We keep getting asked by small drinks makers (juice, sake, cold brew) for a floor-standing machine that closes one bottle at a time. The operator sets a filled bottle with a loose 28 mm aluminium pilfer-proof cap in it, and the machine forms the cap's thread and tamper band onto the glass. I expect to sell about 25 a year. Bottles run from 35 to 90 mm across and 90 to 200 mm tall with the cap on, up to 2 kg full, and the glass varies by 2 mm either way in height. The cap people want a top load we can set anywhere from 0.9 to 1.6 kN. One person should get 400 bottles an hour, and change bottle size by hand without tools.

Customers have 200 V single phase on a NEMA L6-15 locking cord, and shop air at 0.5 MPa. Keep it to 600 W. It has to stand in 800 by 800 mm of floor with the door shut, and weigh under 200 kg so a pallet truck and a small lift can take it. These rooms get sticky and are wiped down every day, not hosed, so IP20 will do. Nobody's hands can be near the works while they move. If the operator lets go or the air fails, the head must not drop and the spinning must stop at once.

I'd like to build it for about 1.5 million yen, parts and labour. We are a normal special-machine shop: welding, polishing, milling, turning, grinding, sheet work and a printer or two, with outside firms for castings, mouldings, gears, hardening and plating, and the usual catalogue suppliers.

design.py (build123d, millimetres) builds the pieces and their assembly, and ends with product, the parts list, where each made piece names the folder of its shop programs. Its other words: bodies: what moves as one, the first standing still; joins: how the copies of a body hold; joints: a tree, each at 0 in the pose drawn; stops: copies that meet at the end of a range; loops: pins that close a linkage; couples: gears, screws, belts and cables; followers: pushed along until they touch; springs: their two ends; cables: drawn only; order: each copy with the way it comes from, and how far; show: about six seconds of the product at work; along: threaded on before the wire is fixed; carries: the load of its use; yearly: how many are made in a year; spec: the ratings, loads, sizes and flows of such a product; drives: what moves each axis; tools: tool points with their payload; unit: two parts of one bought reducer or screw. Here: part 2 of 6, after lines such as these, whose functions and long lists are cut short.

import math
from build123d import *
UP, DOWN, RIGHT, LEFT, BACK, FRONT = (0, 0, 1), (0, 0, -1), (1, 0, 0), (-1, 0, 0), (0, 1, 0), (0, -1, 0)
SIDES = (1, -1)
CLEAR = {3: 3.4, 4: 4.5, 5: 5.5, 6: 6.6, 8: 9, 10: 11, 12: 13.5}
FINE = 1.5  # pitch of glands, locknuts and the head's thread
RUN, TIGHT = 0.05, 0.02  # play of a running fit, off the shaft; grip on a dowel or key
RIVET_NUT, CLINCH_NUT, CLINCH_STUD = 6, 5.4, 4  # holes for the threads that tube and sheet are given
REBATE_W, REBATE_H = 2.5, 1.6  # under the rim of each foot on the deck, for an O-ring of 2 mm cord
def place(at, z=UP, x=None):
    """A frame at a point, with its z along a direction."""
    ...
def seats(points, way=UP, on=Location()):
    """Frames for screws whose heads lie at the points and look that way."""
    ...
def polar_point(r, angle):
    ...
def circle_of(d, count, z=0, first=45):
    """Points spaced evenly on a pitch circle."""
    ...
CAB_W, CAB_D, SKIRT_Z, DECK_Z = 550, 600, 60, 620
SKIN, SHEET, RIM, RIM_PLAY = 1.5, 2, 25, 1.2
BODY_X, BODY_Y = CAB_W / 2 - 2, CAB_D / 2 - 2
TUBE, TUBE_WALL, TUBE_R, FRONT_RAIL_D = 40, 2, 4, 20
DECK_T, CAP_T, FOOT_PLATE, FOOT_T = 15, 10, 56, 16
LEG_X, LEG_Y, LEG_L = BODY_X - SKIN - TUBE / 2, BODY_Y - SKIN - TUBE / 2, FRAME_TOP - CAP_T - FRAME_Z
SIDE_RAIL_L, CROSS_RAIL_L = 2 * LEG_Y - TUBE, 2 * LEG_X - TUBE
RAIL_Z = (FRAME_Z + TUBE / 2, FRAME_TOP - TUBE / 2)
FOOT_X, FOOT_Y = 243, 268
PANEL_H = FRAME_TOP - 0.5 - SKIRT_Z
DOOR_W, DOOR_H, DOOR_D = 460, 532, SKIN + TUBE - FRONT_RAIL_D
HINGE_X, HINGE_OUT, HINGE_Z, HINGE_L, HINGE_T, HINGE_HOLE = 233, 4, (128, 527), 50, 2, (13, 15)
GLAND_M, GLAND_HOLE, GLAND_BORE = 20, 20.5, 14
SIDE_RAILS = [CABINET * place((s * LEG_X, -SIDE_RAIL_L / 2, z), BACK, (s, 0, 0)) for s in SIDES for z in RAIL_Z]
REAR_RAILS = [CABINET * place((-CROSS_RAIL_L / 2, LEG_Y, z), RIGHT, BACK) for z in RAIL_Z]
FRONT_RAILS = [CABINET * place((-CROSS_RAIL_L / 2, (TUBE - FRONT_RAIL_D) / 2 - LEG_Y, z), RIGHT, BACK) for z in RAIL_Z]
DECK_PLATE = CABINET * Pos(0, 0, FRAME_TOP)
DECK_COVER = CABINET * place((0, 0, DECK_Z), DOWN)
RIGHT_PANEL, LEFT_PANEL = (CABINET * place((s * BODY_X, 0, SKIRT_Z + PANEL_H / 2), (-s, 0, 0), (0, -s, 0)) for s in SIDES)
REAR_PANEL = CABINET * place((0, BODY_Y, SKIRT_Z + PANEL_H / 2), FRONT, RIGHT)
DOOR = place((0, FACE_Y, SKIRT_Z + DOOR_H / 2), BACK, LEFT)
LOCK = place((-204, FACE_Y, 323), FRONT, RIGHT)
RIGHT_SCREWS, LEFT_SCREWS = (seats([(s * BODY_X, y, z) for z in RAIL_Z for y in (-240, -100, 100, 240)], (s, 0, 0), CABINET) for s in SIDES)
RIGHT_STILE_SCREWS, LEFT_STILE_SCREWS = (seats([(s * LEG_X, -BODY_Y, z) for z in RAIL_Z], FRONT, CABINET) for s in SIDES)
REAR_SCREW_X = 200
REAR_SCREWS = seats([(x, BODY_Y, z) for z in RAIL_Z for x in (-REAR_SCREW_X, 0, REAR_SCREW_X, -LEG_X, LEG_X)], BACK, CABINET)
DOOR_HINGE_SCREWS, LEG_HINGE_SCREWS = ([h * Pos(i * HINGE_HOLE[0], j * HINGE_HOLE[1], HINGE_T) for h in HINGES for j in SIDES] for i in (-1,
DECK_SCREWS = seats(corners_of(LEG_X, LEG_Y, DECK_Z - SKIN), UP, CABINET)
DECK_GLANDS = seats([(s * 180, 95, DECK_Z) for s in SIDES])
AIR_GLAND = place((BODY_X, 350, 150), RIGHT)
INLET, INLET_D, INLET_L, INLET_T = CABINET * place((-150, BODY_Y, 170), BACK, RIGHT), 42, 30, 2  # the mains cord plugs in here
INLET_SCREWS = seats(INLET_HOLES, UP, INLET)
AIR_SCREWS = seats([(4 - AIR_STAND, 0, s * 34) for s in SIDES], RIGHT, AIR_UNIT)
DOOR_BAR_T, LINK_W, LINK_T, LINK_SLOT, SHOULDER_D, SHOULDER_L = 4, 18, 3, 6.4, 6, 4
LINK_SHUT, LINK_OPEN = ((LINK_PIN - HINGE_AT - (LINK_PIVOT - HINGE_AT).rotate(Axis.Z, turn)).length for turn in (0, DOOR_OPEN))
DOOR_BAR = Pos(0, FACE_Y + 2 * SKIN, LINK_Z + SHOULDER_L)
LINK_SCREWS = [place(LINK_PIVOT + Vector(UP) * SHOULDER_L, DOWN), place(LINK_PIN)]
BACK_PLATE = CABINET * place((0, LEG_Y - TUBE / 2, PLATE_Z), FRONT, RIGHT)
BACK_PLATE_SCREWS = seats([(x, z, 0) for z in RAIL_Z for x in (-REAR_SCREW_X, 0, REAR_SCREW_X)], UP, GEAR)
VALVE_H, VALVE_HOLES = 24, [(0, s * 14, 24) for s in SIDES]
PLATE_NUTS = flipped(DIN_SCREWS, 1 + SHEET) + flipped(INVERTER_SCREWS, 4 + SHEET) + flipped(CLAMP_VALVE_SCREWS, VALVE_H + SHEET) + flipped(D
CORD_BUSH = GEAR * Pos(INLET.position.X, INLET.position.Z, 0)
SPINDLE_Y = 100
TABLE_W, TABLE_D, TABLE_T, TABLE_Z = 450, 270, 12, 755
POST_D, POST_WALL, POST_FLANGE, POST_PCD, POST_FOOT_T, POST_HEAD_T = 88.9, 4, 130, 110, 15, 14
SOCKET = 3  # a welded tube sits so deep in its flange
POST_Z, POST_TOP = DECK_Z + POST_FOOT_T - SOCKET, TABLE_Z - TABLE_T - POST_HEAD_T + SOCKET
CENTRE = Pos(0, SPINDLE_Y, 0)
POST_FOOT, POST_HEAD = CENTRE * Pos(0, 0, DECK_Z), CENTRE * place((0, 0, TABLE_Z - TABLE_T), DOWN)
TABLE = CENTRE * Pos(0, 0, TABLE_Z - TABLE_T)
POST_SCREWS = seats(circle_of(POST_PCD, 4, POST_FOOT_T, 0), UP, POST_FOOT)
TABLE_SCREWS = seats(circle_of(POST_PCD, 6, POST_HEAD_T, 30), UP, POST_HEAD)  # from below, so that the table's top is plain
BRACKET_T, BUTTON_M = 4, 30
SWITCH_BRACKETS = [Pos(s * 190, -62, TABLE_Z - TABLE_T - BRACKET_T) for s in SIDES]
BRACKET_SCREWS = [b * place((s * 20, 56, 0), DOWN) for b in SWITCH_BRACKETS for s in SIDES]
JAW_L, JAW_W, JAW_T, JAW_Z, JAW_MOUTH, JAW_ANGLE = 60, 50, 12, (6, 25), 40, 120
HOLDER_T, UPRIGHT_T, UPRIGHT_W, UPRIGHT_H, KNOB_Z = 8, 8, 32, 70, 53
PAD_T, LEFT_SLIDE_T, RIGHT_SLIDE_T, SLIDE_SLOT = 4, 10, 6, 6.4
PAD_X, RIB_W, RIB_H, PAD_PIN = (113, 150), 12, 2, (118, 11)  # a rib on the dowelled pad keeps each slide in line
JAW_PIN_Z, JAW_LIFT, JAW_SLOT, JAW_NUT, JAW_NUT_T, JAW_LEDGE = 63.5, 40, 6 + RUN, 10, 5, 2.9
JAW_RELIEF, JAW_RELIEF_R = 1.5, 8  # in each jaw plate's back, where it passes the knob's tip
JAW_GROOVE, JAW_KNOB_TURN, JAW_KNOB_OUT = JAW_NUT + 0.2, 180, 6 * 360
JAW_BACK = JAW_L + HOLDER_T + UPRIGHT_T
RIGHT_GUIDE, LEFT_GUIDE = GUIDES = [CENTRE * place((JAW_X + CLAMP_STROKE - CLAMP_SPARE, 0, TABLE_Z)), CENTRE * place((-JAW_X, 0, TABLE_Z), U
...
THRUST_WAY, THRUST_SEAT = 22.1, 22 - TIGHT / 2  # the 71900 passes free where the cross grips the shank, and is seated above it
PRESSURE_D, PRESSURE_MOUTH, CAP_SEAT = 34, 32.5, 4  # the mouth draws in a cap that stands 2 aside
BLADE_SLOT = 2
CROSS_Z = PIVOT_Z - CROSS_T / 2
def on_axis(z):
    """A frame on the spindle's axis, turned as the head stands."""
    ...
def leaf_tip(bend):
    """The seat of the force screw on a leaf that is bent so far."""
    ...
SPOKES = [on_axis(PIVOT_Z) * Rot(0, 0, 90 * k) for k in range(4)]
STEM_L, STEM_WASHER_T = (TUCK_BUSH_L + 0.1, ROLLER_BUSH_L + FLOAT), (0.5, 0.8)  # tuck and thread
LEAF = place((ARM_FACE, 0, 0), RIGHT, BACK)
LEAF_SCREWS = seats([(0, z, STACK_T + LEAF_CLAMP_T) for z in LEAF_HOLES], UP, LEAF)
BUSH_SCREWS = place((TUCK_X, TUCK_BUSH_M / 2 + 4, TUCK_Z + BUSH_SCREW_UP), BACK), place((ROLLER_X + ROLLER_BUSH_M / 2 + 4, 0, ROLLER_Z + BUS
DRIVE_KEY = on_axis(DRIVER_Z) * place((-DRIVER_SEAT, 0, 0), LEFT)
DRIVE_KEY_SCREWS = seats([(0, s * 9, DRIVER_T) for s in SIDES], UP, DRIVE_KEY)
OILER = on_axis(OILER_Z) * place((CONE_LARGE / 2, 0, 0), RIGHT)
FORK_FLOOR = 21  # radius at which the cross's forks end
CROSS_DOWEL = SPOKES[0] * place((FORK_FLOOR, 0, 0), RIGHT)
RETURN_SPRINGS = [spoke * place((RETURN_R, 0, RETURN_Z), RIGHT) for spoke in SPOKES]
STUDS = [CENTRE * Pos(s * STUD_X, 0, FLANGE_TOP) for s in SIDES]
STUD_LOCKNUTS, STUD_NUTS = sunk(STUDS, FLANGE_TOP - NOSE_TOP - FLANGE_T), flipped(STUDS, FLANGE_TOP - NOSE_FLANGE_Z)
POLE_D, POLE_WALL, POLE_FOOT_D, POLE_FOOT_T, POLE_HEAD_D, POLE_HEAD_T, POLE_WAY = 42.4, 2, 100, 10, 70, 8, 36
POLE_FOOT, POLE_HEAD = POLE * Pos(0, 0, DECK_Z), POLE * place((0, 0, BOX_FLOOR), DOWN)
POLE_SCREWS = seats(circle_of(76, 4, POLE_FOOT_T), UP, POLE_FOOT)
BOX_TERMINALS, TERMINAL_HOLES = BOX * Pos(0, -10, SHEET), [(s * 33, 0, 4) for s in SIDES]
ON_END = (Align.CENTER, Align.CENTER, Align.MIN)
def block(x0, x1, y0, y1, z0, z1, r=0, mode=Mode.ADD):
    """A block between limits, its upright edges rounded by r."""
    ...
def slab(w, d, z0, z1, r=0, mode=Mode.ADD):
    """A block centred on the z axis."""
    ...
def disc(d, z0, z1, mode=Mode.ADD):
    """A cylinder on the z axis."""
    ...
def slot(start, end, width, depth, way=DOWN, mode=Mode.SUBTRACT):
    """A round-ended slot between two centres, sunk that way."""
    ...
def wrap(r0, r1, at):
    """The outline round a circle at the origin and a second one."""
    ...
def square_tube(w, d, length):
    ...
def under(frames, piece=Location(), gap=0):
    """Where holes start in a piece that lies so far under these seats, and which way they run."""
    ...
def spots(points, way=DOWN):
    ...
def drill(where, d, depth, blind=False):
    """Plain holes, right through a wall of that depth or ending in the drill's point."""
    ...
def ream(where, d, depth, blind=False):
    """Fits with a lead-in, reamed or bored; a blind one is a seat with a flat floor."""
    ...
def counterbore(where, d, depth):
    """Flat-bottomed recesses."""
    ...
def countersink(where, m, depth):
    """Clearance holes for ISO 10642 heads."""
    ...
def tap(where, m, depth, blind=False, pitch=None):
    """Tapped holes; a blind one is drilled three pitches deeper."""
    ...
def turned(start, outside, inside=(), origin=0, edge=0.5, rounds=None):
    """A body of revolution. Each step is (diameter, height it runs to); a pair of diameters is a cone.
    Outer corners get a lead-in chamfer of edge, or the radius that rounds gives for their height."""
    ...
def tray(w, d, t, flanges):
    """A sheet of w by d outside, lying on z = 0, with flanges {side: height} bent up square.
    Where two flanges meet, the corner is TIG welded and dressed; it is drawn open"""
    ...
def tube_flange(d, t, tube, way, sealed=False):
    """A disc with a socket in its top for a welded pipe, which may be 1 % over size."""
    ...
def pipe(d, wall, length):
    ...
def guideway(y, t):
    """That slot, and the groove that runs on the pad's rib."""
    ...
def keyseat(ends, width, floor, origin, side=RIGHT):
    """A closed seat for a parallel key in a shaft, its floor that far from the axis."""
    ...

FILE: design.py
def make_side_rail():
    with BuildPart() as rail:
        square_tube(TUBE, TUBE, SIDE_RAIL_L)
        drill(under(RIGHT_SCREWS[:4], SIDE_RAILS[0], SKIN), RIVET_NUT, TUBE_WALL)
    return rail.part


def make_rear_rail():
    with BuildPart() as rail:
        square_tube(TUBE, TUBE, CROSS_RAIL_L)
        drill(under(REAR_SCREWS[:3], REAR_RAILS[0], SKIN) + under(BACK_PLATE_SCREWS[:3], REAR_RAILS[0], SHEET), RIVET_NUT, TUBE_WALL)
    return rail.part


def make_front_rail():
    with BuildPart() as rail:
        square_tube(FRONT_RAIL_D, TUBE, CROSS_RAIL_L)
        drill(under(LINK_SCREWS[1:], FRONT_RAILS[0]), RIVET_NUT, TUBE_WALL)  # in the upper rail it only vents the welds
    return rail.part


def make_foot_plate():
    with BuildPart() as plate:
        slab(FOOT_PLATE, FOOT_PLATE, 0, FOOT_T, TUBE_R)
        tap(spots([(0, 0, FOOT_T)]), 16, FOOT_T)
    return plate.part


def make_floor_lug():
    with BuildPart() as lug:  # it starts beside the foot's nut; a threaded rod from the floor passes its hole
        block(16, 60, -20, 20, -6, 0, 6)
        drill(spots([(48, 0, 0)]), CLEAR[10], 6)
    return lug.part


def make_leg_cap():
    with BuildPart() as cap:
        slab(TUBE, TUBE, 0, CAP_T, TUBE_R)
        tap(spots([(0, 0, CAP_T)]), 8, CAP_T)
    return cap.part


def make_floor_plate():
    x, y = FOOT_X - FOOT_PLATE / 2 - 2, FOOT_Y - FOOT_PLATE / 2 - 2
    with BuildPart() as plate:
        slab(2 * LEG_X, 2 * y, 0, SKIN, 2)
        slab(2 * x, 2 * (LEG_Y - 6), 0, SKIN, 2)
    return plate.part


def make_deck_plate():
    with BuildPart() as deck:
        slab(CAB_W - 10, CAB_D - 10, 0, DECK_T, 6)
        for x0, x1, y0, y1 in ((-225, -110, -150, 30), (-225, -110, 70, 245), (110, 225, -150, -30), (110, 225, 120, 245)):
            block(x0, x1, y0, y1, 0, DECK_T, 15, Mode.SUBTRACT)
        drill(under([COLUMN_FOOT], DECK_PLATE, SKIN), 26, DECK_T)
        drill(under([POLE_FOOT], DECK_PLATE, SKIN), POLE_WAY, DECK_T)
        countersink(under(DECK_SCREWS, DECK_PLATE), 8, DECK_T)
        tap(under(POST_SCREWS, DECK_PLATE, POST_FOOT_T + SKIN) + under(POLE_SCREWS, DECK_PLATE, POLE_FOOT_T + SKIN), 8, DECK_T)
        tap(under(COLUMN_SCREWS, DECK_PLATE, COLUMN_FOOT_T + SKIN), 10, DECK_T)
        tap(under(DECK_GLANDS, DECK_PLATE, SKIN), GLAND_M, DECK_T, pitch=FINE)
    return deck.part


def make_deck_cover():
    with BuildPart() as cover:
        tray(2 * (BODY_X + RIM_PLAY + SKIN), 2 * (BODY_Y + RIM_PLAY + SKIN), SKIN, dict.fromkeys((RIGHT, LEFT, BACK, FRONT), RIM))
        drill(under([COLUMN_FOOT], DECK_COVER), 26, SKIN)
        drill(under([POLE_FOOT], DECK_COVER), POLE_WAY, SKIN)
        drill(under(POST_SCREWS, DECK_COVER, POST_FOOT_T) + under(POLE_SCREWS, DECK_COVER, POLE_FOOT_T), CLEAR[8], SKIN)
        drill(under(COLUMN_SCREWS, DECK_COVER, COLUMN_FOOT_T), CLEAR[10], SKIN)
        drill(under(DECK_GLANDS, DECK_COVER), GLAND_HOLE, SKIN)
    return cover.part


def make_left_panel():
    with BuildPart() as panel:
        tray(2 * BODY_Y, PANEL_H, SKIN, {LEFT: TUBE})
        drill(under(LEFT_SCREWS + LEFT_STILE_SCREWS, LEFT_PANEL), CLEAR[4], SKIN)
    return panel.part


def make_right_panel():
    with BuildPart() as panel:
        tray(2 * BODY_Y, PANEL_H, SKIN, {RIGHT: TUBE})
        drill(under(RIGHT_SCREWS + RIGHT_STILE_SCREWS, RIGHT_PANEL) + under(LEG_HINGE_SCREWS, RIGHT_PANEL, HINGE_T), CLEAR[4], SKIN)
        drill(under(AIR_SCREWS, RIGHT_PANEL, 4), CLEAR[5], SKIN)
        drill(under([AIR_GLAND], RIGHT_PANEL), GLAND_HOLE, SKIN)
    return panel.part


def make_rear_panel():
    with BuildPart() as panel:
        slab(2 * (BODY_X - SKIN - 1), PANEL_H, 0, SKIN, 2)
        for y in (-170, -155, -140, 170, 185, 200):  # vents
            for x in (-40, 100):
                slot((x, y, SKIN), (x + 100, y, SKIN), 5, SKIN)
        drill(under(REAR_SCREWS, REAR_PANEL) + under(INLET_SCREWS, REAR_PANEL, INLET_T), CLEAR[4], SKIN)
        drill(under([INLET], REAR_PANEL), INLET_D + 0.5, SKIN)
    return panel.part


def make_door():
    with BuildPart() as door:
        tray(DOOR_W, DOOR_H, SKIN, dict.fromkeys((RIGHT, LEFT, BACK), DOOR_D))
        for s in SIDES:  # the flanges stop short of the foot plates
            x0, x1 = sorted((s * (DOOR_W / 2 - 3 * SKIN), s * DOOR_W / 2))
            block(x0, x1, -DOOR_H / 2, -DOOR_H / 2 + FOOT_T + 2, 0, DOOR_D, mode=Mode.SUBTRACT)
        drill(under(DOOR_HINGE_SCREWS, DOOR, HINGE_T), CLEAR[4], SKIN)
        drill(under([LOCK], DOOR), GLAND_HOLE, SKIN)
    return door.part


def make_door_bar():
    with BuildPart() as bar:
        block(SKIN - DOOR_W / 2, DOOR_W / 2 - SKIN, 0, DOOR_D - 2 * SKIN - 1, 0, DOOR_BAR_T)
        drill(under(LINK_SCREWS[:1], DOOR_BAR), CLEAR[4], DOOR_BAR_T)
    return bar.part


def make_door_stay():
    end = LINK_OPEN - (LINK_SLOT - SHOULDER_D) / 2  # the pin meets the slot's end when the door is open
    with BuildPart() as link:
        slot((0, 0, 0), (end + 3, 0, 0), LINK_W, LINK_T, UP, Mode.ADD)
        drill(spots([(0, 0, LINK_T)]), LINK_SLOT, LINK_T)
        slot((LINK_SHUT - 3, 0, 0), (end, 0, 0), LINK_SLOT, LINK_T, UP)
    return link.part


def make_back_plate():
    with BuildPart() as plate:
        slab(2 * REAR_SCREW_X + 30, RAIL_Z[1] - RAIL_Z[0] + 26, 0, SHEET, 4)
        drill(under(BACK_PLATE_SCREWS, BACK_PLATE), CLEAR[4], SHEET)
        drill(under([CORD_BUSH], BACK_PLATE), POLE_WAY, SHEET)
        drill(under(PLATE_NUTS, BACK_PLATE), CLINCH_NUT, SHEET)
    return plate.part


# Table and bottle guides
def make_post_foot():
    with BuildPart() as foot:
        tube_flange(POST_FLANGE, POST_FOOT_T, POST_D, 70, sealed=True)
        drill(under(POST_SCREWS, POST_FOOT), CLEAR[8], POST_FOOT_T)
    return foot.part


def make_post_tube():
    with BuildPart() as tube:
        pipe(POST_D, POST_WALL, POST_TOP - POST_Z)
    return tube.part


def make_post_head():
    with BuildPart() as head:
        tube_flange(POST_FLANGE, POST_HEAD_T, POST_D, 70)
        drill(under(TABLE_SCREWS, POST_HEAD), CLEAR[5], POST_HEAD_T)
    return head.part


def make_table():
    with BuildPart() as table:
        slab(TABLE_W, TABLE_D, 0, TABLE_T, 4)
        tap(under([g * Pos(LEVER_X, y, 0) for g, y in zip(GUIDES, LEVER_Y)], TABLE), 6, TABLE_T)
        ream(under(GUIDE_PINS, TABLE, -10), 6 - TIGHT, TABLE_T)
        ream(under(PAD_PINS, TABLE, -8.5), 4 - TIGHT, TABLE_T)
        tap(under(BRACKET_SCREWS, TABLE, BRACKET_T) + under(TABLE_SCREWS, TABLE, POST_HEAD_T), 5, 7, blind=True)
    return table.part


def make_switch_bracket():
    with BuildPart() as bracket:
        block(-32, 32, -24, 70, 0, BRACKET_T, 4)
        drill(spots([(0, 0, BRACKET_T)]), BUTTON_M + 0.5, BRACKET_T)
        drill(under(BRACKET_SCREWS[:2], SWITCH_BRACKETS[0]), CLEAR[5], BRACKET_T)
    return bracket.part


def make_jaw_plate():
    deep = JAW_MOUTH / 2 / math.tan(math.radians(JAW_ANGLE / 2))
    with BuildPart() as jaw:
        with BuildSketch() as plan:
            Polygon((0, JAW_W / 2), (0, JAW_MOUTH / 2), (deep, 0), (0, -JAW_MOUTH / 2), (0, -JAW_W / 2), (JAW_L, -JAW_W / 2), (JAW_L, JAW_W / 2), align=None)
            fillet([v for v in plan.vertices() if v.Y == 0], 8)
            fillet([v for v in plan.vertices() if v.X == 0], 2)
            with Locations((JAW_L - JAW_RELIEF + JAW_RELIEF_R, 0)):
                Circle(JAW_RELIEF_R, mode=Mode.SUBTRACT)
        extrude(amount=JAW_T)
        tap(under(JAW_SCREWS[:2], JAW_PLATES[0], HOLDER_T), 4, 14, blind=True)
    return jaw.part


def jaw_slots():
    """The ends' centres of the slot by which a jaw holder stops on its two screws, and of the groove for the nut and the shoulder screw's head."""
    return [(0, KNOB_Z - JAW_LIFT + RUN / 2, 0), (0, JAW_PIN_Z - RUN / 2, 0)], [(0, 0, 0), (0, UPRIGHT_H + JAW_NUT / 2, 0)]


def make_jaw_holder():
    guide, groove = jaw_slots()
    with BuildPart() as holder:
        block(-JAW_W / 2 - 1, JAW_W / 2 + 1, JAW_Z[0], JAW_Z[1] + JAW_T, 0, HOLDER_T, 1)
        block(-UPRIGHT_W / 2, UPRIGHT_W / 2, JAW_Z[1], UPRIGHT_H, 0, HOLDER_T, 3)
        slot(*guide, JAW_SLOT, HOLDER_T, UP)
        slot(*groove, JAW_GROOVE, HOLDER_T - JAW_LEDGE, UP)
        drill(under(JAW_SCREWS[:4], JAW_HOLDERS[0]), CLEAR[4], HOLDER_T)
    return holder.part


def make_upright():
    with BuildPart() as upright:
        block(-UPRIGHT_W / 2 - 0.5, UPRIGHT_W / 2 + 0.5, 2, UPRIGHT_H, 0, UPRIGHT_T, 2)
        drill(spots([(0, KNOB_Z, UPRIGHT_T)]), 6.2, UPRIGHT_T)
        tap(under(JAW_PINS[:1], UPRIGHTS[0]), 5, UPRIGHT_T)
        countersink(spots(sum(UPRIGHT_HOLES, []), UP), 4, UPRIGHT_T)
    return upright.part


def make_left_slide():
    with BuildPart() as slide:
        block(JAW_BACK, PAD_X[1], -18, 18, 0, LEFT_SLIDE_T, 1)
        guideway(LEVER_Y[1], LEFT_SLIDE_T)
        tap(under(UPRIGHT_SCREWS[2:], LEFT_SLIDE, UPRIGHT_T), 4, 10, blind=True)
    return slide.part


def make_right_slide():
    with BuildPart() as slide:
        block(JAW_BACK + 1, CLAMP_BODY[1] + 4, -30, LEVER_Y[0] + 17, 0, RIGHT_SLIDE_T, 3)
        guideway(LEVER_Y[0], RIGHT_SLIDE_T)
        tap(under(seats(CLAMP_HOLES, UP, CLAMP), RIGHT_SLIDE, CLAMP_H), 4, RIGHT_SLIDE_T)
    return slide.part


def make_pad(y, front):
    with BuildPart() as pad:
        block(*PAD_X, front, y + 16, 0, PAD_T, 3)
        block(*PAD_X, y - (RIB_W - RUN) / 2, y + (RIB_W - RUN) / 2, PAD_T, PAD_T + RIB_H)
        drill(spots([(LEVER_X, y, PAD_T + RIB_H)]), CLEAR[6], PAD_T + RIB_H)
        ream(spots([(PIN_X, y, PAD_T + RIB_H)]), 6, PAD_T + RIB_H)
        ream(spots([(PAD_PIN[0], y + PAD_PIN[1], PAD_T)]), 4, PAD_T)
    return pad.part


def make_left_pad():
    return make_pad(LEVER_Y[1], -16)


def make_right_pad():
    return make_pad(LEVER_Y[0], -30)


# Column
def make_column_foot():
    with BuildPart() as foot:
        turned(0, [(COLUMN_FOOT_D - 2 * REBATE_W, REBATE_H), (COLUMN_FOOT_D, COLUMN_FOOT_T)],
               [(32, 9), (26, COLUMN_FOOT_T - SOCKET), (TUBE_END_D + 0.1, COLUMN_FOOT_T)], edge=0.4)  # seat for a 6002
        drill(under(COLUMN_SCREWS, COLUMN_FOOT), CLEAR[10], COLUMN_FOOT_T)
    return foot.part


def make_column_tube():
    length = SKIRT_FOOT - DECK_Z - COLUMN_FOOT_T + SOCKET
    with BuildPart() as tube:
        turned(0, [(TUBE_END_D, SOCKET + 1), (COLUMN_D, length)], [(COLUMN_D - 2 * COLUMN_WALL, length - SPIGOT_L - 1), (SPIGOT_D, length)], edge=0)
    return tube.part


def make_column_collar():
    with BuildPart() as collar:
        turned(SKIRT_FOOT - SPIGOT_L, [(SPIGOT_D - 0.1, SKIRT_FOOT), (SKIRT_D, COLLAR_Z), (COLLAR_D, NECK_Z), (NECK_D, BLOCK_Z), (BLOCK_SEAT - RUN, BLOCK_TOP)],
               [(SKIRT_BORE, COLLAR_Z - RAM_BUSH_L - 2), (RAM_BUSH, BLOCK_TOP)], COLLAR_Z, edge=1)
        block(-COLLAR_D, -BOSS_FACE, -COLLAR_D / 2, COLLAR_D / 2, 2 * WHEEL_Z - NECK_Z - COLLAR_Z, NECK_Z - COLLAR_Z, mode=Mode.SUBTRACT)
        ream(under([WHEEL_AXIS], COLLAR, -BOSS_FACE), BOSS_NOSE, 20)
        tap(under(BOSS_SCREWS, COLLAR, BOSS_FLANGE), 5, 10, blind=True)
        drill(spots([(0, BLOCK_SEAT / 2, LOCK_Z - COLLAR_Z)], FRONT), CLEAR[8], 6)
        tap(under([STAY_EYE], COLLAR, math.hypot(*STAY_AT) - COLLAR_D / 2), EYE_M, 12, blind=True)
    return collar.part


def make_guide_block():
    high = BLOCK_TOP - BLOCK_Z
    with BuildPart() as guide:
        extrude(wrap(BLOCK_R, 24, STAY_AT), high)
        ream(spots([(0, 0, high)]), BLOCK_SEAT, high)
        ream(spots([(*STAY_AT, high)]), STAY_D, high)
        tap(under(BLOCK_SCREWS, GUIDE_BLOCK) + spots([(0, BLOCK_R, LOCK_Z - BLOCK_Z)], FRONT), 8, 11)
    return guide.part


def ram_slot():
    """Heights of the ends' centres of the slot that the handwheel's boss passes."""
    spare = (RAM_SLOT - BOSS_NOSE) / 2
    return WHEEL_Z - RAISE + spare - RAM_Z, WHEEL_Z - spare - RAM_Z


def make_ram():
    with BuildPart() as ram:
        turned(RAM_Z, [(RAM_D - RUN, RAM_NECK), ((RAM_D - RUN, RAM_SEAT - RUN), RAM_NECK + 2), (RAM_SEAT - RUN, HOUSING_Z + RAM_PILOT)],
               [(PLUG_D, RAM_Z + PLUG_T), (RAM_D - 2 * RAM_WALL, HOUSING_Z + RAM_PILOT)], RAM_Z, edge=1)
        slot(*[(-RAM_D / 2, 0, z) for z in ram_slot()], RAM_SLOT, 12, RIGHT)
    return ram.part


def make_ram_plug():
    with BuildPart() as plug:
        turned(0, [(PLUG_D - 0.1, PLUG_T)], [(32, PLUG_T)])
        tap(under(seats(LEAD_NUT_HOLES, DOWN), gap=10), 5, PLUG_T)
    return plug.part


def make_ram_flange():
    with BuildPart() as flange:
        turned(0, [(RAM_FLANGE_D, RAM_FLANGE_T)], [(RAM_SEAT, RAM_FLANGE_T)], edge=1)
        tap(under(RAM_SCREWS, RAM_FLANGE, DRIVE_T), 10, RAM_FLANGE_T)
    return flange.part


def make_wheel_boss():
    with BuildPart() as boss:
        turned(BOSS_IN, [(BOSS_NOSE - RUN, BOSS_FACE), (52, BOSS_FACE + BOSS_FLANGE), (30, BOSS_END)], [(BUSH_D, BOSS_END)])
        drill(under(BOSS_SCREWS, WHEEL_AXIS), CLEAR[5], BOSS_FLANGE)
    return boss.part


def make_wheel_shaft():
    with BuildPart() as shaft:
        turned(MITRE_END - 15, [(MITRE_SHAFT - RUN, MITRE_END), (15, MITRE_END + 3), (BUSH_BORE - RUN, BOSS_END + WHEEL_HUB)])
        block(MITRE_FLAT, 8, -8, 8, 0, MITRE_END - 1, mode=Mode.SUBTRACT)
        block(WHEEL_FLAT, 8, -8, 8, BOSS_END + 2, BOSS_END + WHEEL_HUB, mode=Mode.SUBTRACT)
    return shaft.part


def make_stay_rod():
    with BuildPart() as rod:
        turned(0, [(STAY_D - 2 * RUN, STAY_L)], edge=1)
        with BuildSketch(Plane.YZ):  # a scale of V grooves, read against the housing's underside
            for rise in range(0, RAISE + 1, TICK):
                with Locations((RUN - STAY_D / 2, FIRST_TICK + rise)):
                    RegularPolygon(TICK_DEPTH if rise % LONG_TICK else LONG_TICK_DEPTH, 4)
        extrude(amount=STAY_D / 2, both=True, mode=Mode.SUBTRACT)
        tap(spots([(0, 0, 0)], UP), 6, 13, blind=True)
    return rod.part


# Drive housing
def make_drive_plate():
    inside = HOUSING_Y[1] - HOUSING_Y[0] - 2 * SHEET
    with BuildPart() as plate:
        slab(2 * (HOOD_X - SHEET - 1), inside - 2, 0, DRIVE_T, 3)  # clear of the hood's bends; its flanges spring onto the lands beside them
        slab(2 * (HOOD_X - SHEET), inside - 18, 0, DRIVE_T)
        slab(2 * HOOD_X, ROOF_L - 2, 0, DRIVE_T)
        ream(under([on_axis(DRIVE_TOP)], DRIVE_PLATE), QUILL_D, DRIVE_T)
        ream(under([COLUMN * Pos(0, 0, DRIVE_TOP)], DRIVE_PLATE), RAM_SEAT, DRIVE_T)
        ream(under(GUIDE_RODS, DRIVE_PLATE, -ROD_SEAT), ROD_D, ROD_SEAT, blind=True)
        drill(under(LOW_ROD_SCREWS, DRIVE_PLATE), CLEAR[8], DRIVE_T)
        drill(under(RAM_SCREWS + LOW_BRACE_SCREWS, DRIVE_PLATE), CLEAR[10], DRIVE_T)
        ream(under([STAY_BUSH], DRIVE_PLATE, -DRIVE_T), BUSH_D, DRIVE_T)
        tap(under(QUILL_SCREWS, DRIVE_PLATE, QUILL_TOP + RETAINER_T - DRIVE_TOP), 6, DRIVE_T)
        tap(under(MOTOR_SPACERS, DRIVE_PLATE), 8, DRIVE_T)
        tap(under(seats(VALVE_HOLES, UP, STROKE_VALVE), DRIVE_PLATE, VALVE_H), 4, 9, blind=True)
        tap(under(seats(TERMINAL_HOLES, UP, DRIVE_TERMINALS), DRIVE_PLATE, 4), 4, 9, blind=True)
        tap(under(CLIP_SCREWS, DRIVE_PLATE, CLIP_T) + under([DRIVE_EARTH], DRIVE_PLATE), 4, 9, blind=True)
        tap(under(GUARD_SCREWS, DRIVE_PLATE, GUARD_BRACKET_T), 5, 12, blind=True)
        for side in (LOW_COVER_SCREWS[:3], LOW_COVER_SCREWS[3:]):
            tap(under(side[::2], DRIVE_PLATE, SKIN + SHEET) + under(side[1:2], DRIVE_PLATE, SKIN), 4, 10, blind=True)
    return plate.part


def make_end_cover():
    with BuildPart() as cover:
        tray(2 * HOOD_X, HOUSING_H, SHEET, dict.fromkeys((RIGHT, LEFT, BACK), END_FLANGE))
        drill(under(LOW_COVER_SCREWS[::3], END_COVERS[0], SKIN), CLEAR[4], SHEET)
        drill(under(TOP_COVER_SCREWS[::3], END_COVERS[0], SKIN), CLINCH_NUT, SHEET)
    return cover.part


def make_roof():
    with BuildPart() as roof:
        tray(2 * HOOD_X, ROOF_L, SHEET, {RIGHT: ROOF_FLANGE, LEFT: ROOF_FLANGE})
        drill(under([on_axis(HOUSING_TOP)], ROOF), LOAD_NUT_D + 2, SHEET)
        with Locations(((ROOF.inverse() * ROOF_POST).position.X, (ROOF.inverse() * ROOF_POST).position.Y)):
            Box(ROOF_POST_W + 0.4, ROOF_POST_W + 0.4, SHEET, align=ON_END, mode=Mode.SUBTRACT)
        drill(under(TOP_COVER_SCREWS[1::3], ROOF, SKIN), CLINCH_NUT, SHEET)
    return roof.part


def make_left_cover(conduit=False):
    with BuildPart() as cover:
        slab(HOUSING_Y[1] - HOUSING_Y[0] - 2, HOUSING_H, 0, SKIN, 2)
        drill(under(LOW_COVER_SCREWS[:3] + TOP_COVER_SCREWS[:3], RIGHT_COVER), CLEAR[4], SKIN)
        if conduit:
            drill(under([HOUSING_ELBOW], RIGHT_COVER), GLAND_HOLE, SKIN)
        else:
            for y in (-80, -68, -56, -44, 18, 30, 42, 54):  # vents beside the motor, out below and in above
                slot((130, y, SKIN), (250, y, SKIN), 5, SKIN)
    return cover.part


def make_right_cover():
    return make_left_cover(conduit=True)


def make_guard_bracket():
    with BuildPart() as bracket:
        tray(20, GUARD_BRACKET_H, GUARD_BRACKET_T, {BACK: 60})
        tap(under(GUARD_KNOBS[:1], GUARD_BRACKETS[0], GUARD_T), 6, GUARD_BRACKET_T)
        drill(under(GUARD_SCREWS[:2], GUARD_BRACKETS[0]), CLEAR[5], GUARD_BRACKET_T)
    return bracket.part

def make_guard_front():
    with BuildPart() as pane:
        block(-GUARD_W / 2, GUARD_W / 2, 0, GUARD_H, 0, GUARD_T)
        drill(spots([(s * GUARD_KNOB_X, GUARD_KNOB_Z - GUARD_Z[0], GUARD_T) for s in SIDES]), CLEAR[6], GUARD_T)
    return pane.part


def make_guard_side():
    with BuildPart() as pane:
        with BuildSketch() as plan:
            Rectangle(GUARD_Y[1] - GUARD_Y[0] - GUARD_T, GUARD_H, align=Align.MIN)
            fillet(plan.vertices().group_by(Axis.X)[-1], 6)
        extrude(amount=GUARD_T)
    return pane.part


def make_roof_post():
    with BuildPart() as post:
        slab(ROOF_POST_W, ROOF_POST_W, 0, ROOF_POST_H)
        slot(*[(ROOF_POST_W / 2, 0, ROOF_POST_H + s * FORK_D / 2) for s in SIDES], FORK_D + 0.1, ROOF_POST_W, LEFT)  # a cradle for the fork
    return post.part


def make_roof_pad():
    with BuildPart() as pad:  # it spreads a knock on the post over the roof
        slab(80, 70, 0, ROOF_PAD_T, 6)
        slab(ROOF_POST_W + 0.4, ROOF_POST_W + 0.4, 0, ROOF_PAD_T, mode=Mode.SUBTRACT)
    return pad.part


def make_fork():
    with BuildPart() as fork:
        with BuildLine(Plane.XZ) as way:
            FilletPolyline((-FORK_W / 2, FORK_H), (-FORK_W / 2, 0), (FORK_W / 2, 0), (FORK_W / 2, FORK_H), radius=FORK_R)
        with BuildSketch(Plane((-FORK_W / 2, 0, FORK_H))):
            Circle(FORK_D / 2)
        sweep(path=way.wire())
    return fork.part


# Spindle drive and stroke
def make_bearing_housing():
    with BuildPart() as housing:
        turned(QUILL_Z, [(QUILL_D - RUN, DRIVE_TOP), (QUILL_FLANGE_D, QUILL_TOP)], [(SEAL_D, MAIN_BEARING_Z[0]), (MAIN_BEARING_D, QUILL_TOP)], QUILL_Z)
        drill(under(QUILL_SCREWS, CENTRE * Pos(0, 0, QUILL_Z), RETAINER_T), CLEAR[6], QUILL_TOP - DRIVE_TOP)
        tap(under([GREASE_NIPPLE], CENTRE * Pos(0, 0, QUILL_Z)), 6, (QUILL_D - SEAL_D) / 2 + 1)
    return housing.part


def make_retainer():
    with BuildPart() as ring:
        disc(QUILL_FLANGE_D + 2, 0, RETAINER_T)
        drill(spots([(0, 0, RETAINER_T)]), 60, RETAINER_T)
        drill(under(QUILL_SCREWS, CENTRE * Pos(0, 0, QUILL_TOP)), CLEAR[6], RETAINER_T)
    return ring.part


def make_inner_spacer():
    with BuildPart() as spacer:
        turned(SPACER_Z, [(51, MAIN_BEARING_Z[1])], [(SLEEVE_D + 0.2, MAIN_BEARING_Z[1])], SPACER_Z)
    return spacer.part


def make_outer_spacer():
    with BuildPart() as spacer:
        turned(SPACER_Z, [(MAIN_BEARING_D - 0.2, MAIN_BEARING_Z[1])], [(SEAL_D - 1, MAIN_BEARING_Z[1])], SPACER_Z)
    return spacer.part


def make_drive_sleeve():
    with BuildPart() as sleeve:
        turned(QUILL_Z, [(SLEEVE_COLLAR, MAIN_BEARING_Z[0]), (SLEEVE_D, SLEEVE_TOP)],
               [(WIPER_D, QUILL_Z + WIPER_W), (SPINDLE_D + 3, MAIN_BEARING_Z[0]), (SPINDLE_D, SLEEVE_TOP)], QUILL_Z)
        drill(spots([(0, SLEEVE_COLLAR / 2, GREASE_Z - QUILL_Z)], FRONT), GREASE_WAY, 10)
        block(0, KEYWAY_TO, -KEYWAY_W / 2, KEYWAY_W / 2, 0, SLEEVE_TOP - QUILL_Z, mode=Mode.SUBTRACT)
        keyseat(PULLEY_KEY, PULLEY_KEY_W, PULLEY_KEY_FLOOR, QUILL_Z, LEFT)
    return sleeve.part


def make_motor_plate():
    with BuildPart() as plate:
        slab(162, 184, 0, MOTOR_PLATE_T, 8)
        ream(spots([(0, 0, MOTOR_PLATE_T)]), MOTOR_SPIGOT, MOTOR_PLATE_T)
        drill(spots([(x, y, MOTOR_PLATE_T) for x, y, _ in MOTOR_HOLES]), CLEAR[6], MOTOR_PLATE_T)
        for x, y, _ in MOTOR_FEET:  # the belt is tensioned along these
            slot((x, y - 4, MOTOR_PLATE_T), (x, y + 4, MOTOR_PLATE_T), CLEAR[8], MOTOR_PLATE_T)
    return plate.part


def make_motor_spacer():
    with BuildPart() as spacer:
        turned(DRIVE_TOP, [(20, MOTOR_PLATE_Z)], [(CLEAR[8], MOTOR_PLATE_Z)], DRIVE_TOP)
    return spacer.part


def make_guide_rod():
    length = BRIDGE_Z + BRIDGE_SEAT - ROD_Z
    with BuildPart() as rod:
        turned(0, [(ROD_D, length)], edge=1)
        tap(spots([(0, 0, length)]) + spots([(0, 0, 0)], UP), 8, 18, blind=True)
    return rod.part


def make_bridge():
    with BuildPart() as bridge:
        slab(2 * ROD_X + 38, 100, 0, BRIDGE_T, 10)
        for s in SIDES:
            block(s * ROD_X - 19, s * ROD_X + 19, 0, BRACE_HEAD + 18, 0, BRIDGE_T, 10)
        drill(spots([(0, 0, 0)], UP), 32, BRIDGE_T)
        ream(spots([(s * ROD_X, 0, 0) for s in SIDES], UP), ROD_D, BRIDGE_SEAT, blind=True)
        drill(spots([(s * ROD_X, 0, BRIDGE_SEAT) for s in SIDES], UP), CLEAR[8], BRIDGE_T - BRIDGE_SEAT)
        drill(spots([*CYLINDER_HOLES, *[(s * ROD_X, BRACE_HEAD, 0) for s in SIDES]], UP), CLEAR[10], BRIDGE_T)
    return bridge.part


def make_brace():
    """The cylinder pushes behind the spindle: two braces hold the rods' upper ends against that moment, 150 N m at most."""
    high, (front, rear), edge = BRIDGE_Z - DRIVE_TOP, BRACE_FOOT, 15
    with BuildPart() as brace:
        with BuildSketch():
            Polygon((front - edge, 0), (rear + edge, 0), (rear + edge, 35), (BRACE_HEAD + edge, high), (front - edge, high), align=None)
        extrude(amount=BRACE_T)
        tap(under(LOW_BRACE_SCREWS[:2], BRACES[0], DRIVE_T) + under(TOP_BRACE_SCREWS[:1], BRACES[0], BRIDGE_T), 10, 24, blind=True)
    return brace.part


def make_carriage():
    y = ROD_Y - SPINDLE_Y
    with BuildPart() as carriage:
        with BuildSketch() as plan:
            Polygon((-30, -44), (30, -44), (ROD_X + 21, y - 30), (ROD_X + 21, y + 24), (-ROD_X - 21, y + 24), (-ROD_X - 21, y - 30), align=None)
            fillet(plan.vertices(), 8)
        extrude(amount=CARRIAGE_T)
        ream(spots([(0, 0, CARRIAGE_T)]), TOP_BEARING[1], TOP_BEARING[2], blind=True)
        drill(spots([(0, 0, CARRIAGE_T - TOP_BEARING[2])]), 44, CARRIAGE_T - TOP_BEARING[2])
        ream(under(BUSHINGS, CARRIAGE, -CARRIAGE_T), BUSHING_D, CARRIAGE_T)
        drill(under([FLOAT_JOINT], CARRIAGE), CLEAR[12], CARRIAGE_T)
        tap(under(CAP_SCREWS, CARRIAGE, CAP_FLANGE_T), 6, 14, blind=True)
        tap(under(BUSHING_SCREWS, CARRIAGE, BUSHING_FLANGE_T), 5, 14, blind=True)
    return carriage.part


def make_spindle():
    with BuildPart() as spindle:
        turned(SPINDLE_Z, [(SPINDLE_COLLAR - RUN, NOSE_TOP), (SPINDLE_D - RUN, TOP_BEARING_Z), (TOP_BEARING[0], SPINDLE_TOP)],
               [(BUSH_D, SPINDLE_Z + BUSH_L), (SPINDLE_BORE, SPINDLE_TOP - BUSH_L), (BUSH_D, SPINDLE_TOP)], SPINDLE_Z)
        keyseat(SHORT_KEY, KEY_W, KEY_FLOOR, SPINDLE_Z)
        keyseat(LONG_KEY, KEY_W, KEY_FLOOR, SPINDLE_Z)
    return spindle.part


def make_spindle_flange():
    high = FLANGE_TOP - NOSE_TOP
    with BuildPart() as flange:
        slab(FLANGE_L, FLANGE_W, 0, FLANGE_T, FLANGE_R)
        disc(FLANGE_HUB, FLANGE_T, high)
        ream(spots([(0, 0, high)]), SPINDLE_D, high)
        block(0, KEYWAY_TO, -KEYWAY_W / 2, KEYWAY_W / 2, 0, high, mode=Mode.SUBTRACT)
        tap(under(STUD_LOCKNUTS, CENTRE * Pos(0, 0, NOSE_TOP)), 8, FLANGE_T)
    return flange.part


def make_spindle_nose():
    with BuildPart() as nose:
        turned(NOSE_Z, [(NOSE_D, NOSE_TAPER[0]), ((NOSE_D, NOSE_NECK), NOSE_TAPER[1]), (NOSE_NECK, NOSE_FLANGE_Z), (FLANGE_D, NOSE_TOP - NIP)],
               [(HEAD_M, CONE_TOP + 2), (HEAD_M + 0.5, CONE_TOP + 6), (HEAD_M - FINE, CONE_TOP + 9), (42, SHANK_TOP + OVERTRAVEL), (33, SPINDLE_Z),
                (SPINDLE_COLLAR, NOSE_TOP - NIP)], NOSE_Z)
        with BuildSketch(Plane.XY.offset(NOSE_FLANGE_Z - NOSE_Z)) as sides:
            Circle(FLANGE_D)
            RectangleRounded(FLANGE_L, FLANGE_W, FLANGE_R, mode=Mode.SUBTRACT)
        extrude(sides.sketch, FLANGE_T, mode=Mode.SUBTRACT)
        drill(under(STUDS, CENTRE * Pos(0, 0, NOSE_Z), FLANGE_TOP - NOSE_TOP + NIP), CLEAR[8], NOSE_TOP - NIP - NOSE_FLANGE_Z)
    return nose.part


def make_bearing_cap():
    with BuildPart() as cap:
        turned(CARRIAGE_TOP, [(80, CARRIAGE_TOP + CAP_FLANGE_T), (52, CAP_TOP)], [(43, SPINDLE_TOP + 3), (SPINDLE_BORE, TUBE_Z), (SPRING_TUBE_D + 0.1, CAP_TOP)], CARRIAGE_TOP)
        drill(under(CAP_SCREWS, CENTRE * Pos(0, 0, CARRIAGE_TOP)), CLEAR[6], CAP_FLANGE_T)
    return cap.part


def pin_slot():
    """Heights of the ends' centres of the spring tube's slots; the cross pin rests in the lower end."""
    low = CROSS_PIN_Z + (SPRING_TUBE_SLOT - CROSS_PIN_D) / 2 - TUBE_Z
    return low, low + OVERTRAVEL - (SPRING_TUBE_SLOT - CROSS_PIN_D)


def make_spring_tube():
    with BuildPart() as tube:
        turned(TUBE_Z, [(SPRING_TUBE_D, SPRING_TUBE_TOP)], [(SPRING_TUBE_BORE, SPRING_TUBE_TOP)], TUBE_Z, edge=0.6)
        slot(*[(SPRING_TUBE_D / 2, 0, z) for z in pin_slot()], SPRING_TUBE_SLOT, SPRING_TUBE_D, LEFT)
    return tube.part


def make_spring_seat():
    with BuildPart() as seat:
        turned(0, [(LOAD_SPRING["outer"], SEAT_H)], [(SPRING_TUBE_D + 0.2, SEAT_H)])
        ream(spots([(LOAD_SPRING["outer"] / 2, 0, SEAT_H / 2)], LEFT), CROSS_PIN_D - TIGHT, LOAD_SPRING["outer"])
    return seat.part


def make_load_nut():
    with BuildPart() as nut:
        turned(0, [(LOAD_NUT_D, LOAD_NUT_H)], [(SPRING_TUBE_D, LOAD_NUT_H)], edge=1)
        tap(spots([(0, LOAD_NUT_D / 2, LOAD_NUT_H / 2)], FRONT), 5, 11)
        drill([(Vector(s * LOAD_NUT_D / 2, 0, LOAD_NUT_H / 2), Vector(-s, 0, 0)) for s in SIDES], 6, 5, blind=True)  # for a pin spanner
    return nut.part


def make_spring(sizes):
    with BuildPart() as spring:
        pipe(sizes["outer"], sizes["wire"], sizes["fitted_length"])
    return spring.part


def make_load_spring():
    return make_spring(LOAD_SPRING)


def make_return_spring():
    return make_spring(RETURN_SPRING)


def make_float_spring():
    return make_spring(FLOAT_SPRING)


def make_centre_rod():
    length = CENTRE_ROD_TOP - CENTRE_ROD_Z
    with BuildPart() as rod:
        turned(0, [(BUSH_BORE - RUN, length)])
        ream(spots([(BUSH_BORE / 2, 0, CROSS_PIN_Z - CENTRE_ROD_Z)], LEFT), CROSS_PIN_D - TIGHT, BUSH_BORE)
        tap(spots([(0, 0, length)]), 8, 17, blind=True)
    return rod.part


def make_tail_arm():
    with BuildPart() as arm:
        block(-TAIL_ARM_T / 2, TAIL_ARM_T / 2, -9, TAIL_ARM_L, 0, TAIL_ARM_T)
        drill(spots([(0, 0, TAIL_ARM_T)]), 8.4, TAIL_ARM_T)
        tap(spots([(0, TAIL_ARM_L, TAIL_ARM_T / 2)], FRONT), 5, 12, blind=True)
    return arm.part


# Head
def make_ring_nut():
    high = NOSE_Z - RING_NUT_Z
    with BuildPart() as nut:
        turned(0, [(NOSE_D + 2, high)], [(HEAD_M, high)])
        counterbore(spots(circle_of(NOSE_D + 3, 6, high, 0)), 6, high - 4)  # notches for a hook spanner
    return nut.part


def make_cone_cam():
    low, high = (z - CONE_Z for z in DRIVER)
    with BuildPart() as cone:
        turned(CONE_Z, [(CONE_SMALL, CONE_RISE[0]), ((CONE_SMALL, CONE_LARGE), CONE_RISE[1]), (CONE_LARGE, CONE_SHOULDER),
                        (HEAD_M - 2.4, RING_NUT_Z), (HEAD_M, CONE_TOP)], [(SHANK_BUSH, CONE_TOP)], CONE_Z, rounds={CONE_RISE[1]: CONE_CREST_R})
        block(-CONE_LARGE, -DRIVER_SEAT, -CONE_LARGE, CONE_LARGE, low - 0.2, high + 2, mode=Mode.SUBTRACT)  # seat and window of the drive key
        slot((-DRIVER_SEAT, 0, low + KEY_W / 2), (-DRIVER_SEAT, 0, high - KEY_W / 2), KEY_W, 6, RIGHT)
        tap(under(DRIVE_KEY_SCREWS, on_axis(CONE_Z), DRIVER_T), 4, 10)
        ream(under([OILER], on_axis(CONE_Z)), OILER_D - TIGHT, 13)
    return cone.part


def make_drive_key():
    reach = (DRIVER_L - KEY_W) / 2
    with BuildPart() as key:
        slab(DRIVER_L, DRIVER_W, 0, DRIVER_T, 3)
        slot((-reach, 0, 0), (reach, 0, 0), KEY_W - STEM_PLAY, DRIVER_SEAT - DRIVER_FLOOR - 0.3, DOWN, Mode.ADD)
        countersink(under(DRIVE_KEY_SCREWS, DRIVE_KEY), 4, DRIVER_T)
    return key.part


def shank_keyway():
    """Heights of the ends' centres of the shank's keyway; the key stays 1 short of both ends."""
    return DRIVER[0] + KEY_W / 2 - OVERTRAVEL - 1 - SHANK_Z, DRIVER[1] - KEY_W / 2 + 1 - SHANK_Z


def make_shank():
    with BuildPart() as shank:
        turned(SHANK_Z, [(BARREL_D, CROSS_Z - SHANK_COLLAR_T), (SHANK_COLLAR, CROSS_Z), (CROSS_SEAT + 0.04, CROSS_Z + CROSS_T - 0.5), (SHANK_D - RUN, CONE_TOP),
                         (SHANK_GROOVE, CONE_TOP + SHANK_CLIP_T + 0.1), (SHANK_D - RUN, SHANK_TOP)],
               [(24, IDLE_LOW_Z - 1.3), (BARREL_GROOVE, IDLE_LOW_Z), (24, IDLE_LOW_Z + IDLE_BEARING_W), (THRUST_WAY, IDLE_HIGH_Z - 1),
                ((THRUST_WAY, THRUST_SEAT), IDLE_HIGH_Z), (THRUST_SEAT, IDLE_HIGH_Z + IDLE_BEARING_W), (SHANK_BORE, SHANK_TOP)], SHANK_Z)
        slot(*[(-DRIVER_FLOOR, 0, z) for z in shank_keyway()], KEY_W + RUN, 4, LEFT)
        counterbore(under([s * Pos(0, 0, BARREL_D / 2 - RETURN_R) for s in RETURN_SPRINGS], on_axis(SHANK_Z)), 6, BARREL_D / 2 - RETURN_R)
        ream(under([CROSS_DOWEL], on_axis(SHANK_Z), FORK_FLOOR - CROSS_SEAT / 2 - 0.02), 4 - TIGHT, 5)
    return shank.part


def make_cross():
    gap, reach = ARM_W + 0.2, PIVOT_R + 8
    with BuildPart() as cross:
        with BuildSketch() as plan:
            for turn in (0, 90):
                Rectangle(2 * reach, CROSS_W, rotation=turn)
                SlotCenterToCenter(RING_PCD, 9, rotation=turn + 45)
            with PolarLocations(reach, 4):
                Rectangle(2 * (reach - FORK_FLOOR), gap, mode=Mode.SUBTRACT)
            fillet([v for v in plan.vertices() if math.hypot(v.X, v.Y) < 26], 3.5)
        extrude(amount=CROSS_T)
        ream(spots([(0, 0, CROSS_T)]), CROSS_SEAT, CROSS_T)
        tap(spots(circle_of(RING_PCD, 4, CROSS_T)), 3, 8.5, blind=True)
        ream(under([s * place((PIVOT_R, CROSS_W / 2, 0), BACK) for s in SPOKES], on_axis(CROSS_Z)), PIVOT_D, CROSS_W)
        ream(under([CROSS_DOWEL], on_axis(CROSS_Z)), 4 - TIGHT, 6)
    return cross.part


def make_guard_ring():
    with BuildPart() as ring:
        disc(RING_D, 0, RING_T)
        disc(CONE_LARGE + 2, 0, RING_T, Mode.SUBTRACT)
        slab(2 * PIVOT_R + 16, ARM_W + 2, 0, RING_T, 2, Mode.SUBTRACT)
        slab(ARM_W + 2, 2 * PIVOT_R + 16, 0, RING_T, 2, Mode.SUBTRACT)
        drill(spots(circle_of(RING_PCD, 4, RING_T)), CLEAR[3], RING_T)
    return ring.part


def make_idle_shaft():
    clip = IDLE_HIGH_Z + IDLE_BEARING_W
    with BuildPart() as shaft:
        turned(PRESSURE_TOP - 10, [(8, PRESSURE_TOP - 2), (6.2, PRESSURE_TOP), (IDLE_D, SHANK_Z - 1), (15, IDLE_LOW_Z), (12, IDLE_HIGH_Z), (10, clip),
                                   (IDLE_GROOVE, clip + IDLE_CLIP_T + 0.1), (10, CENTRE_ROD_Z)], origin=PRESSURE_TOP)
        slab(10, BLADE_SLOT, -10, BLADE_SLOT - 10, mode=Mode.SUBTRACT)  # a screwdriver holds it through the block
    return shaft.part


def make_pressure_block():
    low, neck, high = (z - PRESSURE_Z for z in (*PRESSURE_TAPER, PRESSURE_TOP))
    with BuildPart() as pressure:  # its mouth is for 28 mm pilfer-proof caps
        turned(0, [(PRESSURE_D, low), ((PRESSURE_D, IDLE_D), neck), (IDLE_D, high)],
               [((PRESSURE_MOUTH, 28.6), 2.7), ((28.6, 27), CAP_SEAT), (14, CAP_SEAT + 3), (8, high)], edge=0.3)
    return pressure.part


def make_lever():
    nose = FOLLOWER_D / 2 - 1
    with BuildPart() as lever:
        with BuildSketch(Plane.XZ) as side:
            with BuildLine():
                Polyline((-nose, FOLLOWER_UP), (-ARM_FACE, 6), (-ARM_FACE, TAIL_END), (TAIL_FACE, TAIL_END), (TAIL_FACE, -CHEEK_R), (HOLDER_FACE, -CHEEK_R),
                         (ARM_FACE, -LEAF_ROOT), (ARM_FACE, LEAF_Z[1] + 1), (nose, FOLLOWER_UP))
                ThreePointArc((nose, FOLLOWER_UP), (0, FOLLOWER_UP + nose), (-nose, FOLLOWER_UP))
            make_face()
            fillet([v for v in side.vertices() if (v.X, v.Y) == (TAIL_FACE, -CHEEK_R)], 3.5)
        extrude(amount=ARM_W / 2, both=True)
        for s in SIDES:  # the tongue lies between the holder's cheeks
            block(-ARM_W, ARM_W, *sorted((s * TONGUE_W / 2, s * ARM_W)), TAIL_END, TONGUE_TOP, mode=Mode.SUBTRACT)
        ream(spots([(0, TONGUE_W / 2, 0)], FRONT), SMALL_BUSH_D, TONGUE_W)
        ream(spots([(0, ARM_W / 2, FOLLOWER_UP)], FRONT), FOLLOWER_PIN - TIGHT, ARM_W)
        slab(3 * ARM_FACE, FORK_GAP, FORK_ROOT, FOLLOWER_UP + nose, mode=Mode.SUBTRACT)
        counterbore(spots([(-ARM_FACE, 0, RETURN_Z + 0.5)], RIGHT), 6, RETURN_POCKET)
        tap(under(LEAF_SCREWS, gap=STACK_T + LEAF_CLAMP_T), 4, 9, blind=True)
    return lever.part


def make_leaf(bend=LEAF_SET):
    tip = Vector(LEAF_KNEE, 0) - Vector(polar_point(LEAF_KNEE - LEAF_Z[0], bend))
    with BuildPart() as leaf:
        with BuildSketch(Plane.YZ):
            inner = [Vector(LEAF_Z[1], 0), Vector(LEAF_KNEE, 0), tip]
            Polygon(*[p + Vector(0, LEAF_T) for p in inner], *inner[::-1], align=None)
        extrude(amount=LEAF_W / 2, both=True)
        fillet([e for e in leaf.edges().filter_by(Axis.Z) if abs(e.center().Y - LEAF_KNEE) > 1], 2)
        drill(under(LEAF_SCREWS, LEAF, STACK_T + LEAF_CLAMP_T - LEAF_T), CLEAR[4], LEAF_T)
        drill(under([leaf_tip(bend)], gap=-LEAF_T), CLEAR[4], LEAF_T)
    return leaf.part


def make_leaf_clamp():
    with BuildPart() as plate:  # the leaves bend from its lower edge, clear of their holes
        block(-LEAF_W / 2, LEAF_W / 2, LEAF_ROOT, LEAF_Z[1], 0, LEAF_CLAMP_T, 1)
        drill(spots([(0, z, LEAF_CLAMP_T) for z in LEAF_HOLES]), CLEAR[4], LEAF_CLAMP_T)
    return plate.part


def make_holder(back, foot, x, m, depth, lock):
    """It ends at foot, with a thread m at x for the roller's bush."""
    gap, knee = ARM_W - 2 * CHEEK_T, TAIL_END - 1
    with BuildPart() as holder:
        with BuildSketch(Plane.XZ) as side:
            with BuildLine():
                Polyline((-CHEEK_R, 0), (back, HOLDER_SHOULDER), (back, foot), (HOLDER_FOOT, foot), (HOLDER_FOOT, HOLDER_SHOULDER - 2), (HOLDER_FACE, knee),
                         (HOLDER_FACE, WEB_TOP), (CHEEK_R, 0))
                ThreePointArc((CHEEK_R, 0), (0, CHEEK_R), (-CHEEK_R, 0))
            make_face()
            fillet([v for v in side.vertices() if v.Y in (WEB_TOP, HOLDER_SHOULDER - 2)], 8)
        extrude(amount=ARM_W / 2, both=True)
        slab(2 * ARM_W, gap, WEB_TOP, CHEEK_R, mode=Mode.SUBTRACT)
        slot((WEB_BACK, 0, TAIL_END), (WEB_BACK, 0, WEB_TOP), gap, WEB_BACK - back, LEFT)  # room for the lever's tail
        for s in SIDES:
            ream(spots([(0, s * ARM_W / 2, 0)], (0, -s, 0)), SMALL_BUSH_D, ARM_W)
        tap(spots([(x, 0, foot)], UP), m, depth, blind=True, pitch=ROLLER_BUSH_PITCH)  # packed with food-grade grease
        tap(spots([(HOLDER_FACE, 0, SETTING_Z)], LEFT), 4, HOLDER_FACE - WEB_BACK)
        tap(under([lock], gap=1), 4, 4)
    return holder.part


def make_roller_holder():
    return make_holder(HOLDER_BACK, HOLDER_Z, ROLLER_X, ROLLER_BUSH_M, ROLLER_BUSH_L + 1, BUSH_SCREWS[1])


def make_tuck_holder():
    return make_holder(TUCK_HOLDER_BACK, TUCK_HOLDER_Z, TUCK_X, TUCK_BUSH_M, TUCK_BUSH_L - 2, BUSH_SCREWS[0])


def make_bush(m, length, inside):
    rim = m + BUSH_RIM
    with BuildPart() as bush:  # it is screwed in or out to set the roller's height
        turned(0, [(rim, BUSH_RIM_T), (m - 1.6, BUSH_OUT), (m, length)], inside, edge=0.3)
        counterbore(spots(circle_of(rim + 1, 2, 0, 90), UP), 3, BUSH_RIM_T)  # notches for a pin spanner
    return bush.part


def make_roller_bush():
    return make_bush(ROLLER_BUSH_M, ROLLER_BUSH_L, [(PIVOT_D, ROLLER_BUSH_L - FLOAT_POCKET), (SMALL_BUSH_D, ROLLER_BUSH_L)])


def make_tuck_bush():
    return make_bush(TUCK_BUSH_M, TUCK_BUSH_L, [(PIVOT_D, TUCK_BUSH_L)])


def make_pivot_pin():
    with BuildPart() as pin:
        turned(-2, [(10, 0), (PIVOT_D - STEM_PLAY, CROSS_W + 0.1), (4, CROSS_W + 0.85), (PIVOT_D - STEM_PLAY, CROSS_W + 2.5)], edge=0.3)
    return pin.part


def make_roller(d, neck, drop, stem):
    low, high = -drop - ROLLER_RIM / 2, -drop + ROLLER_RIM / 2
    with BuildPart() as roller:
        turned(-drop - 1.5, [((d - 8, d), low), (d, high), ((d, neck), -drop + 2), (neck, 0), (PIVOT_D - STEM_PLAY, stem)],
               edge=0.3, rounds={low: 0.8, high: 0.8})
        tap(spots([(0, 0, stem)]), 3, 6.5, blind=True)
    return roller.part


def make_tuck_roller():
    return make_roller(TUCK_D, TUCK_NECK, TUCK_DROP, STEM_L[0])
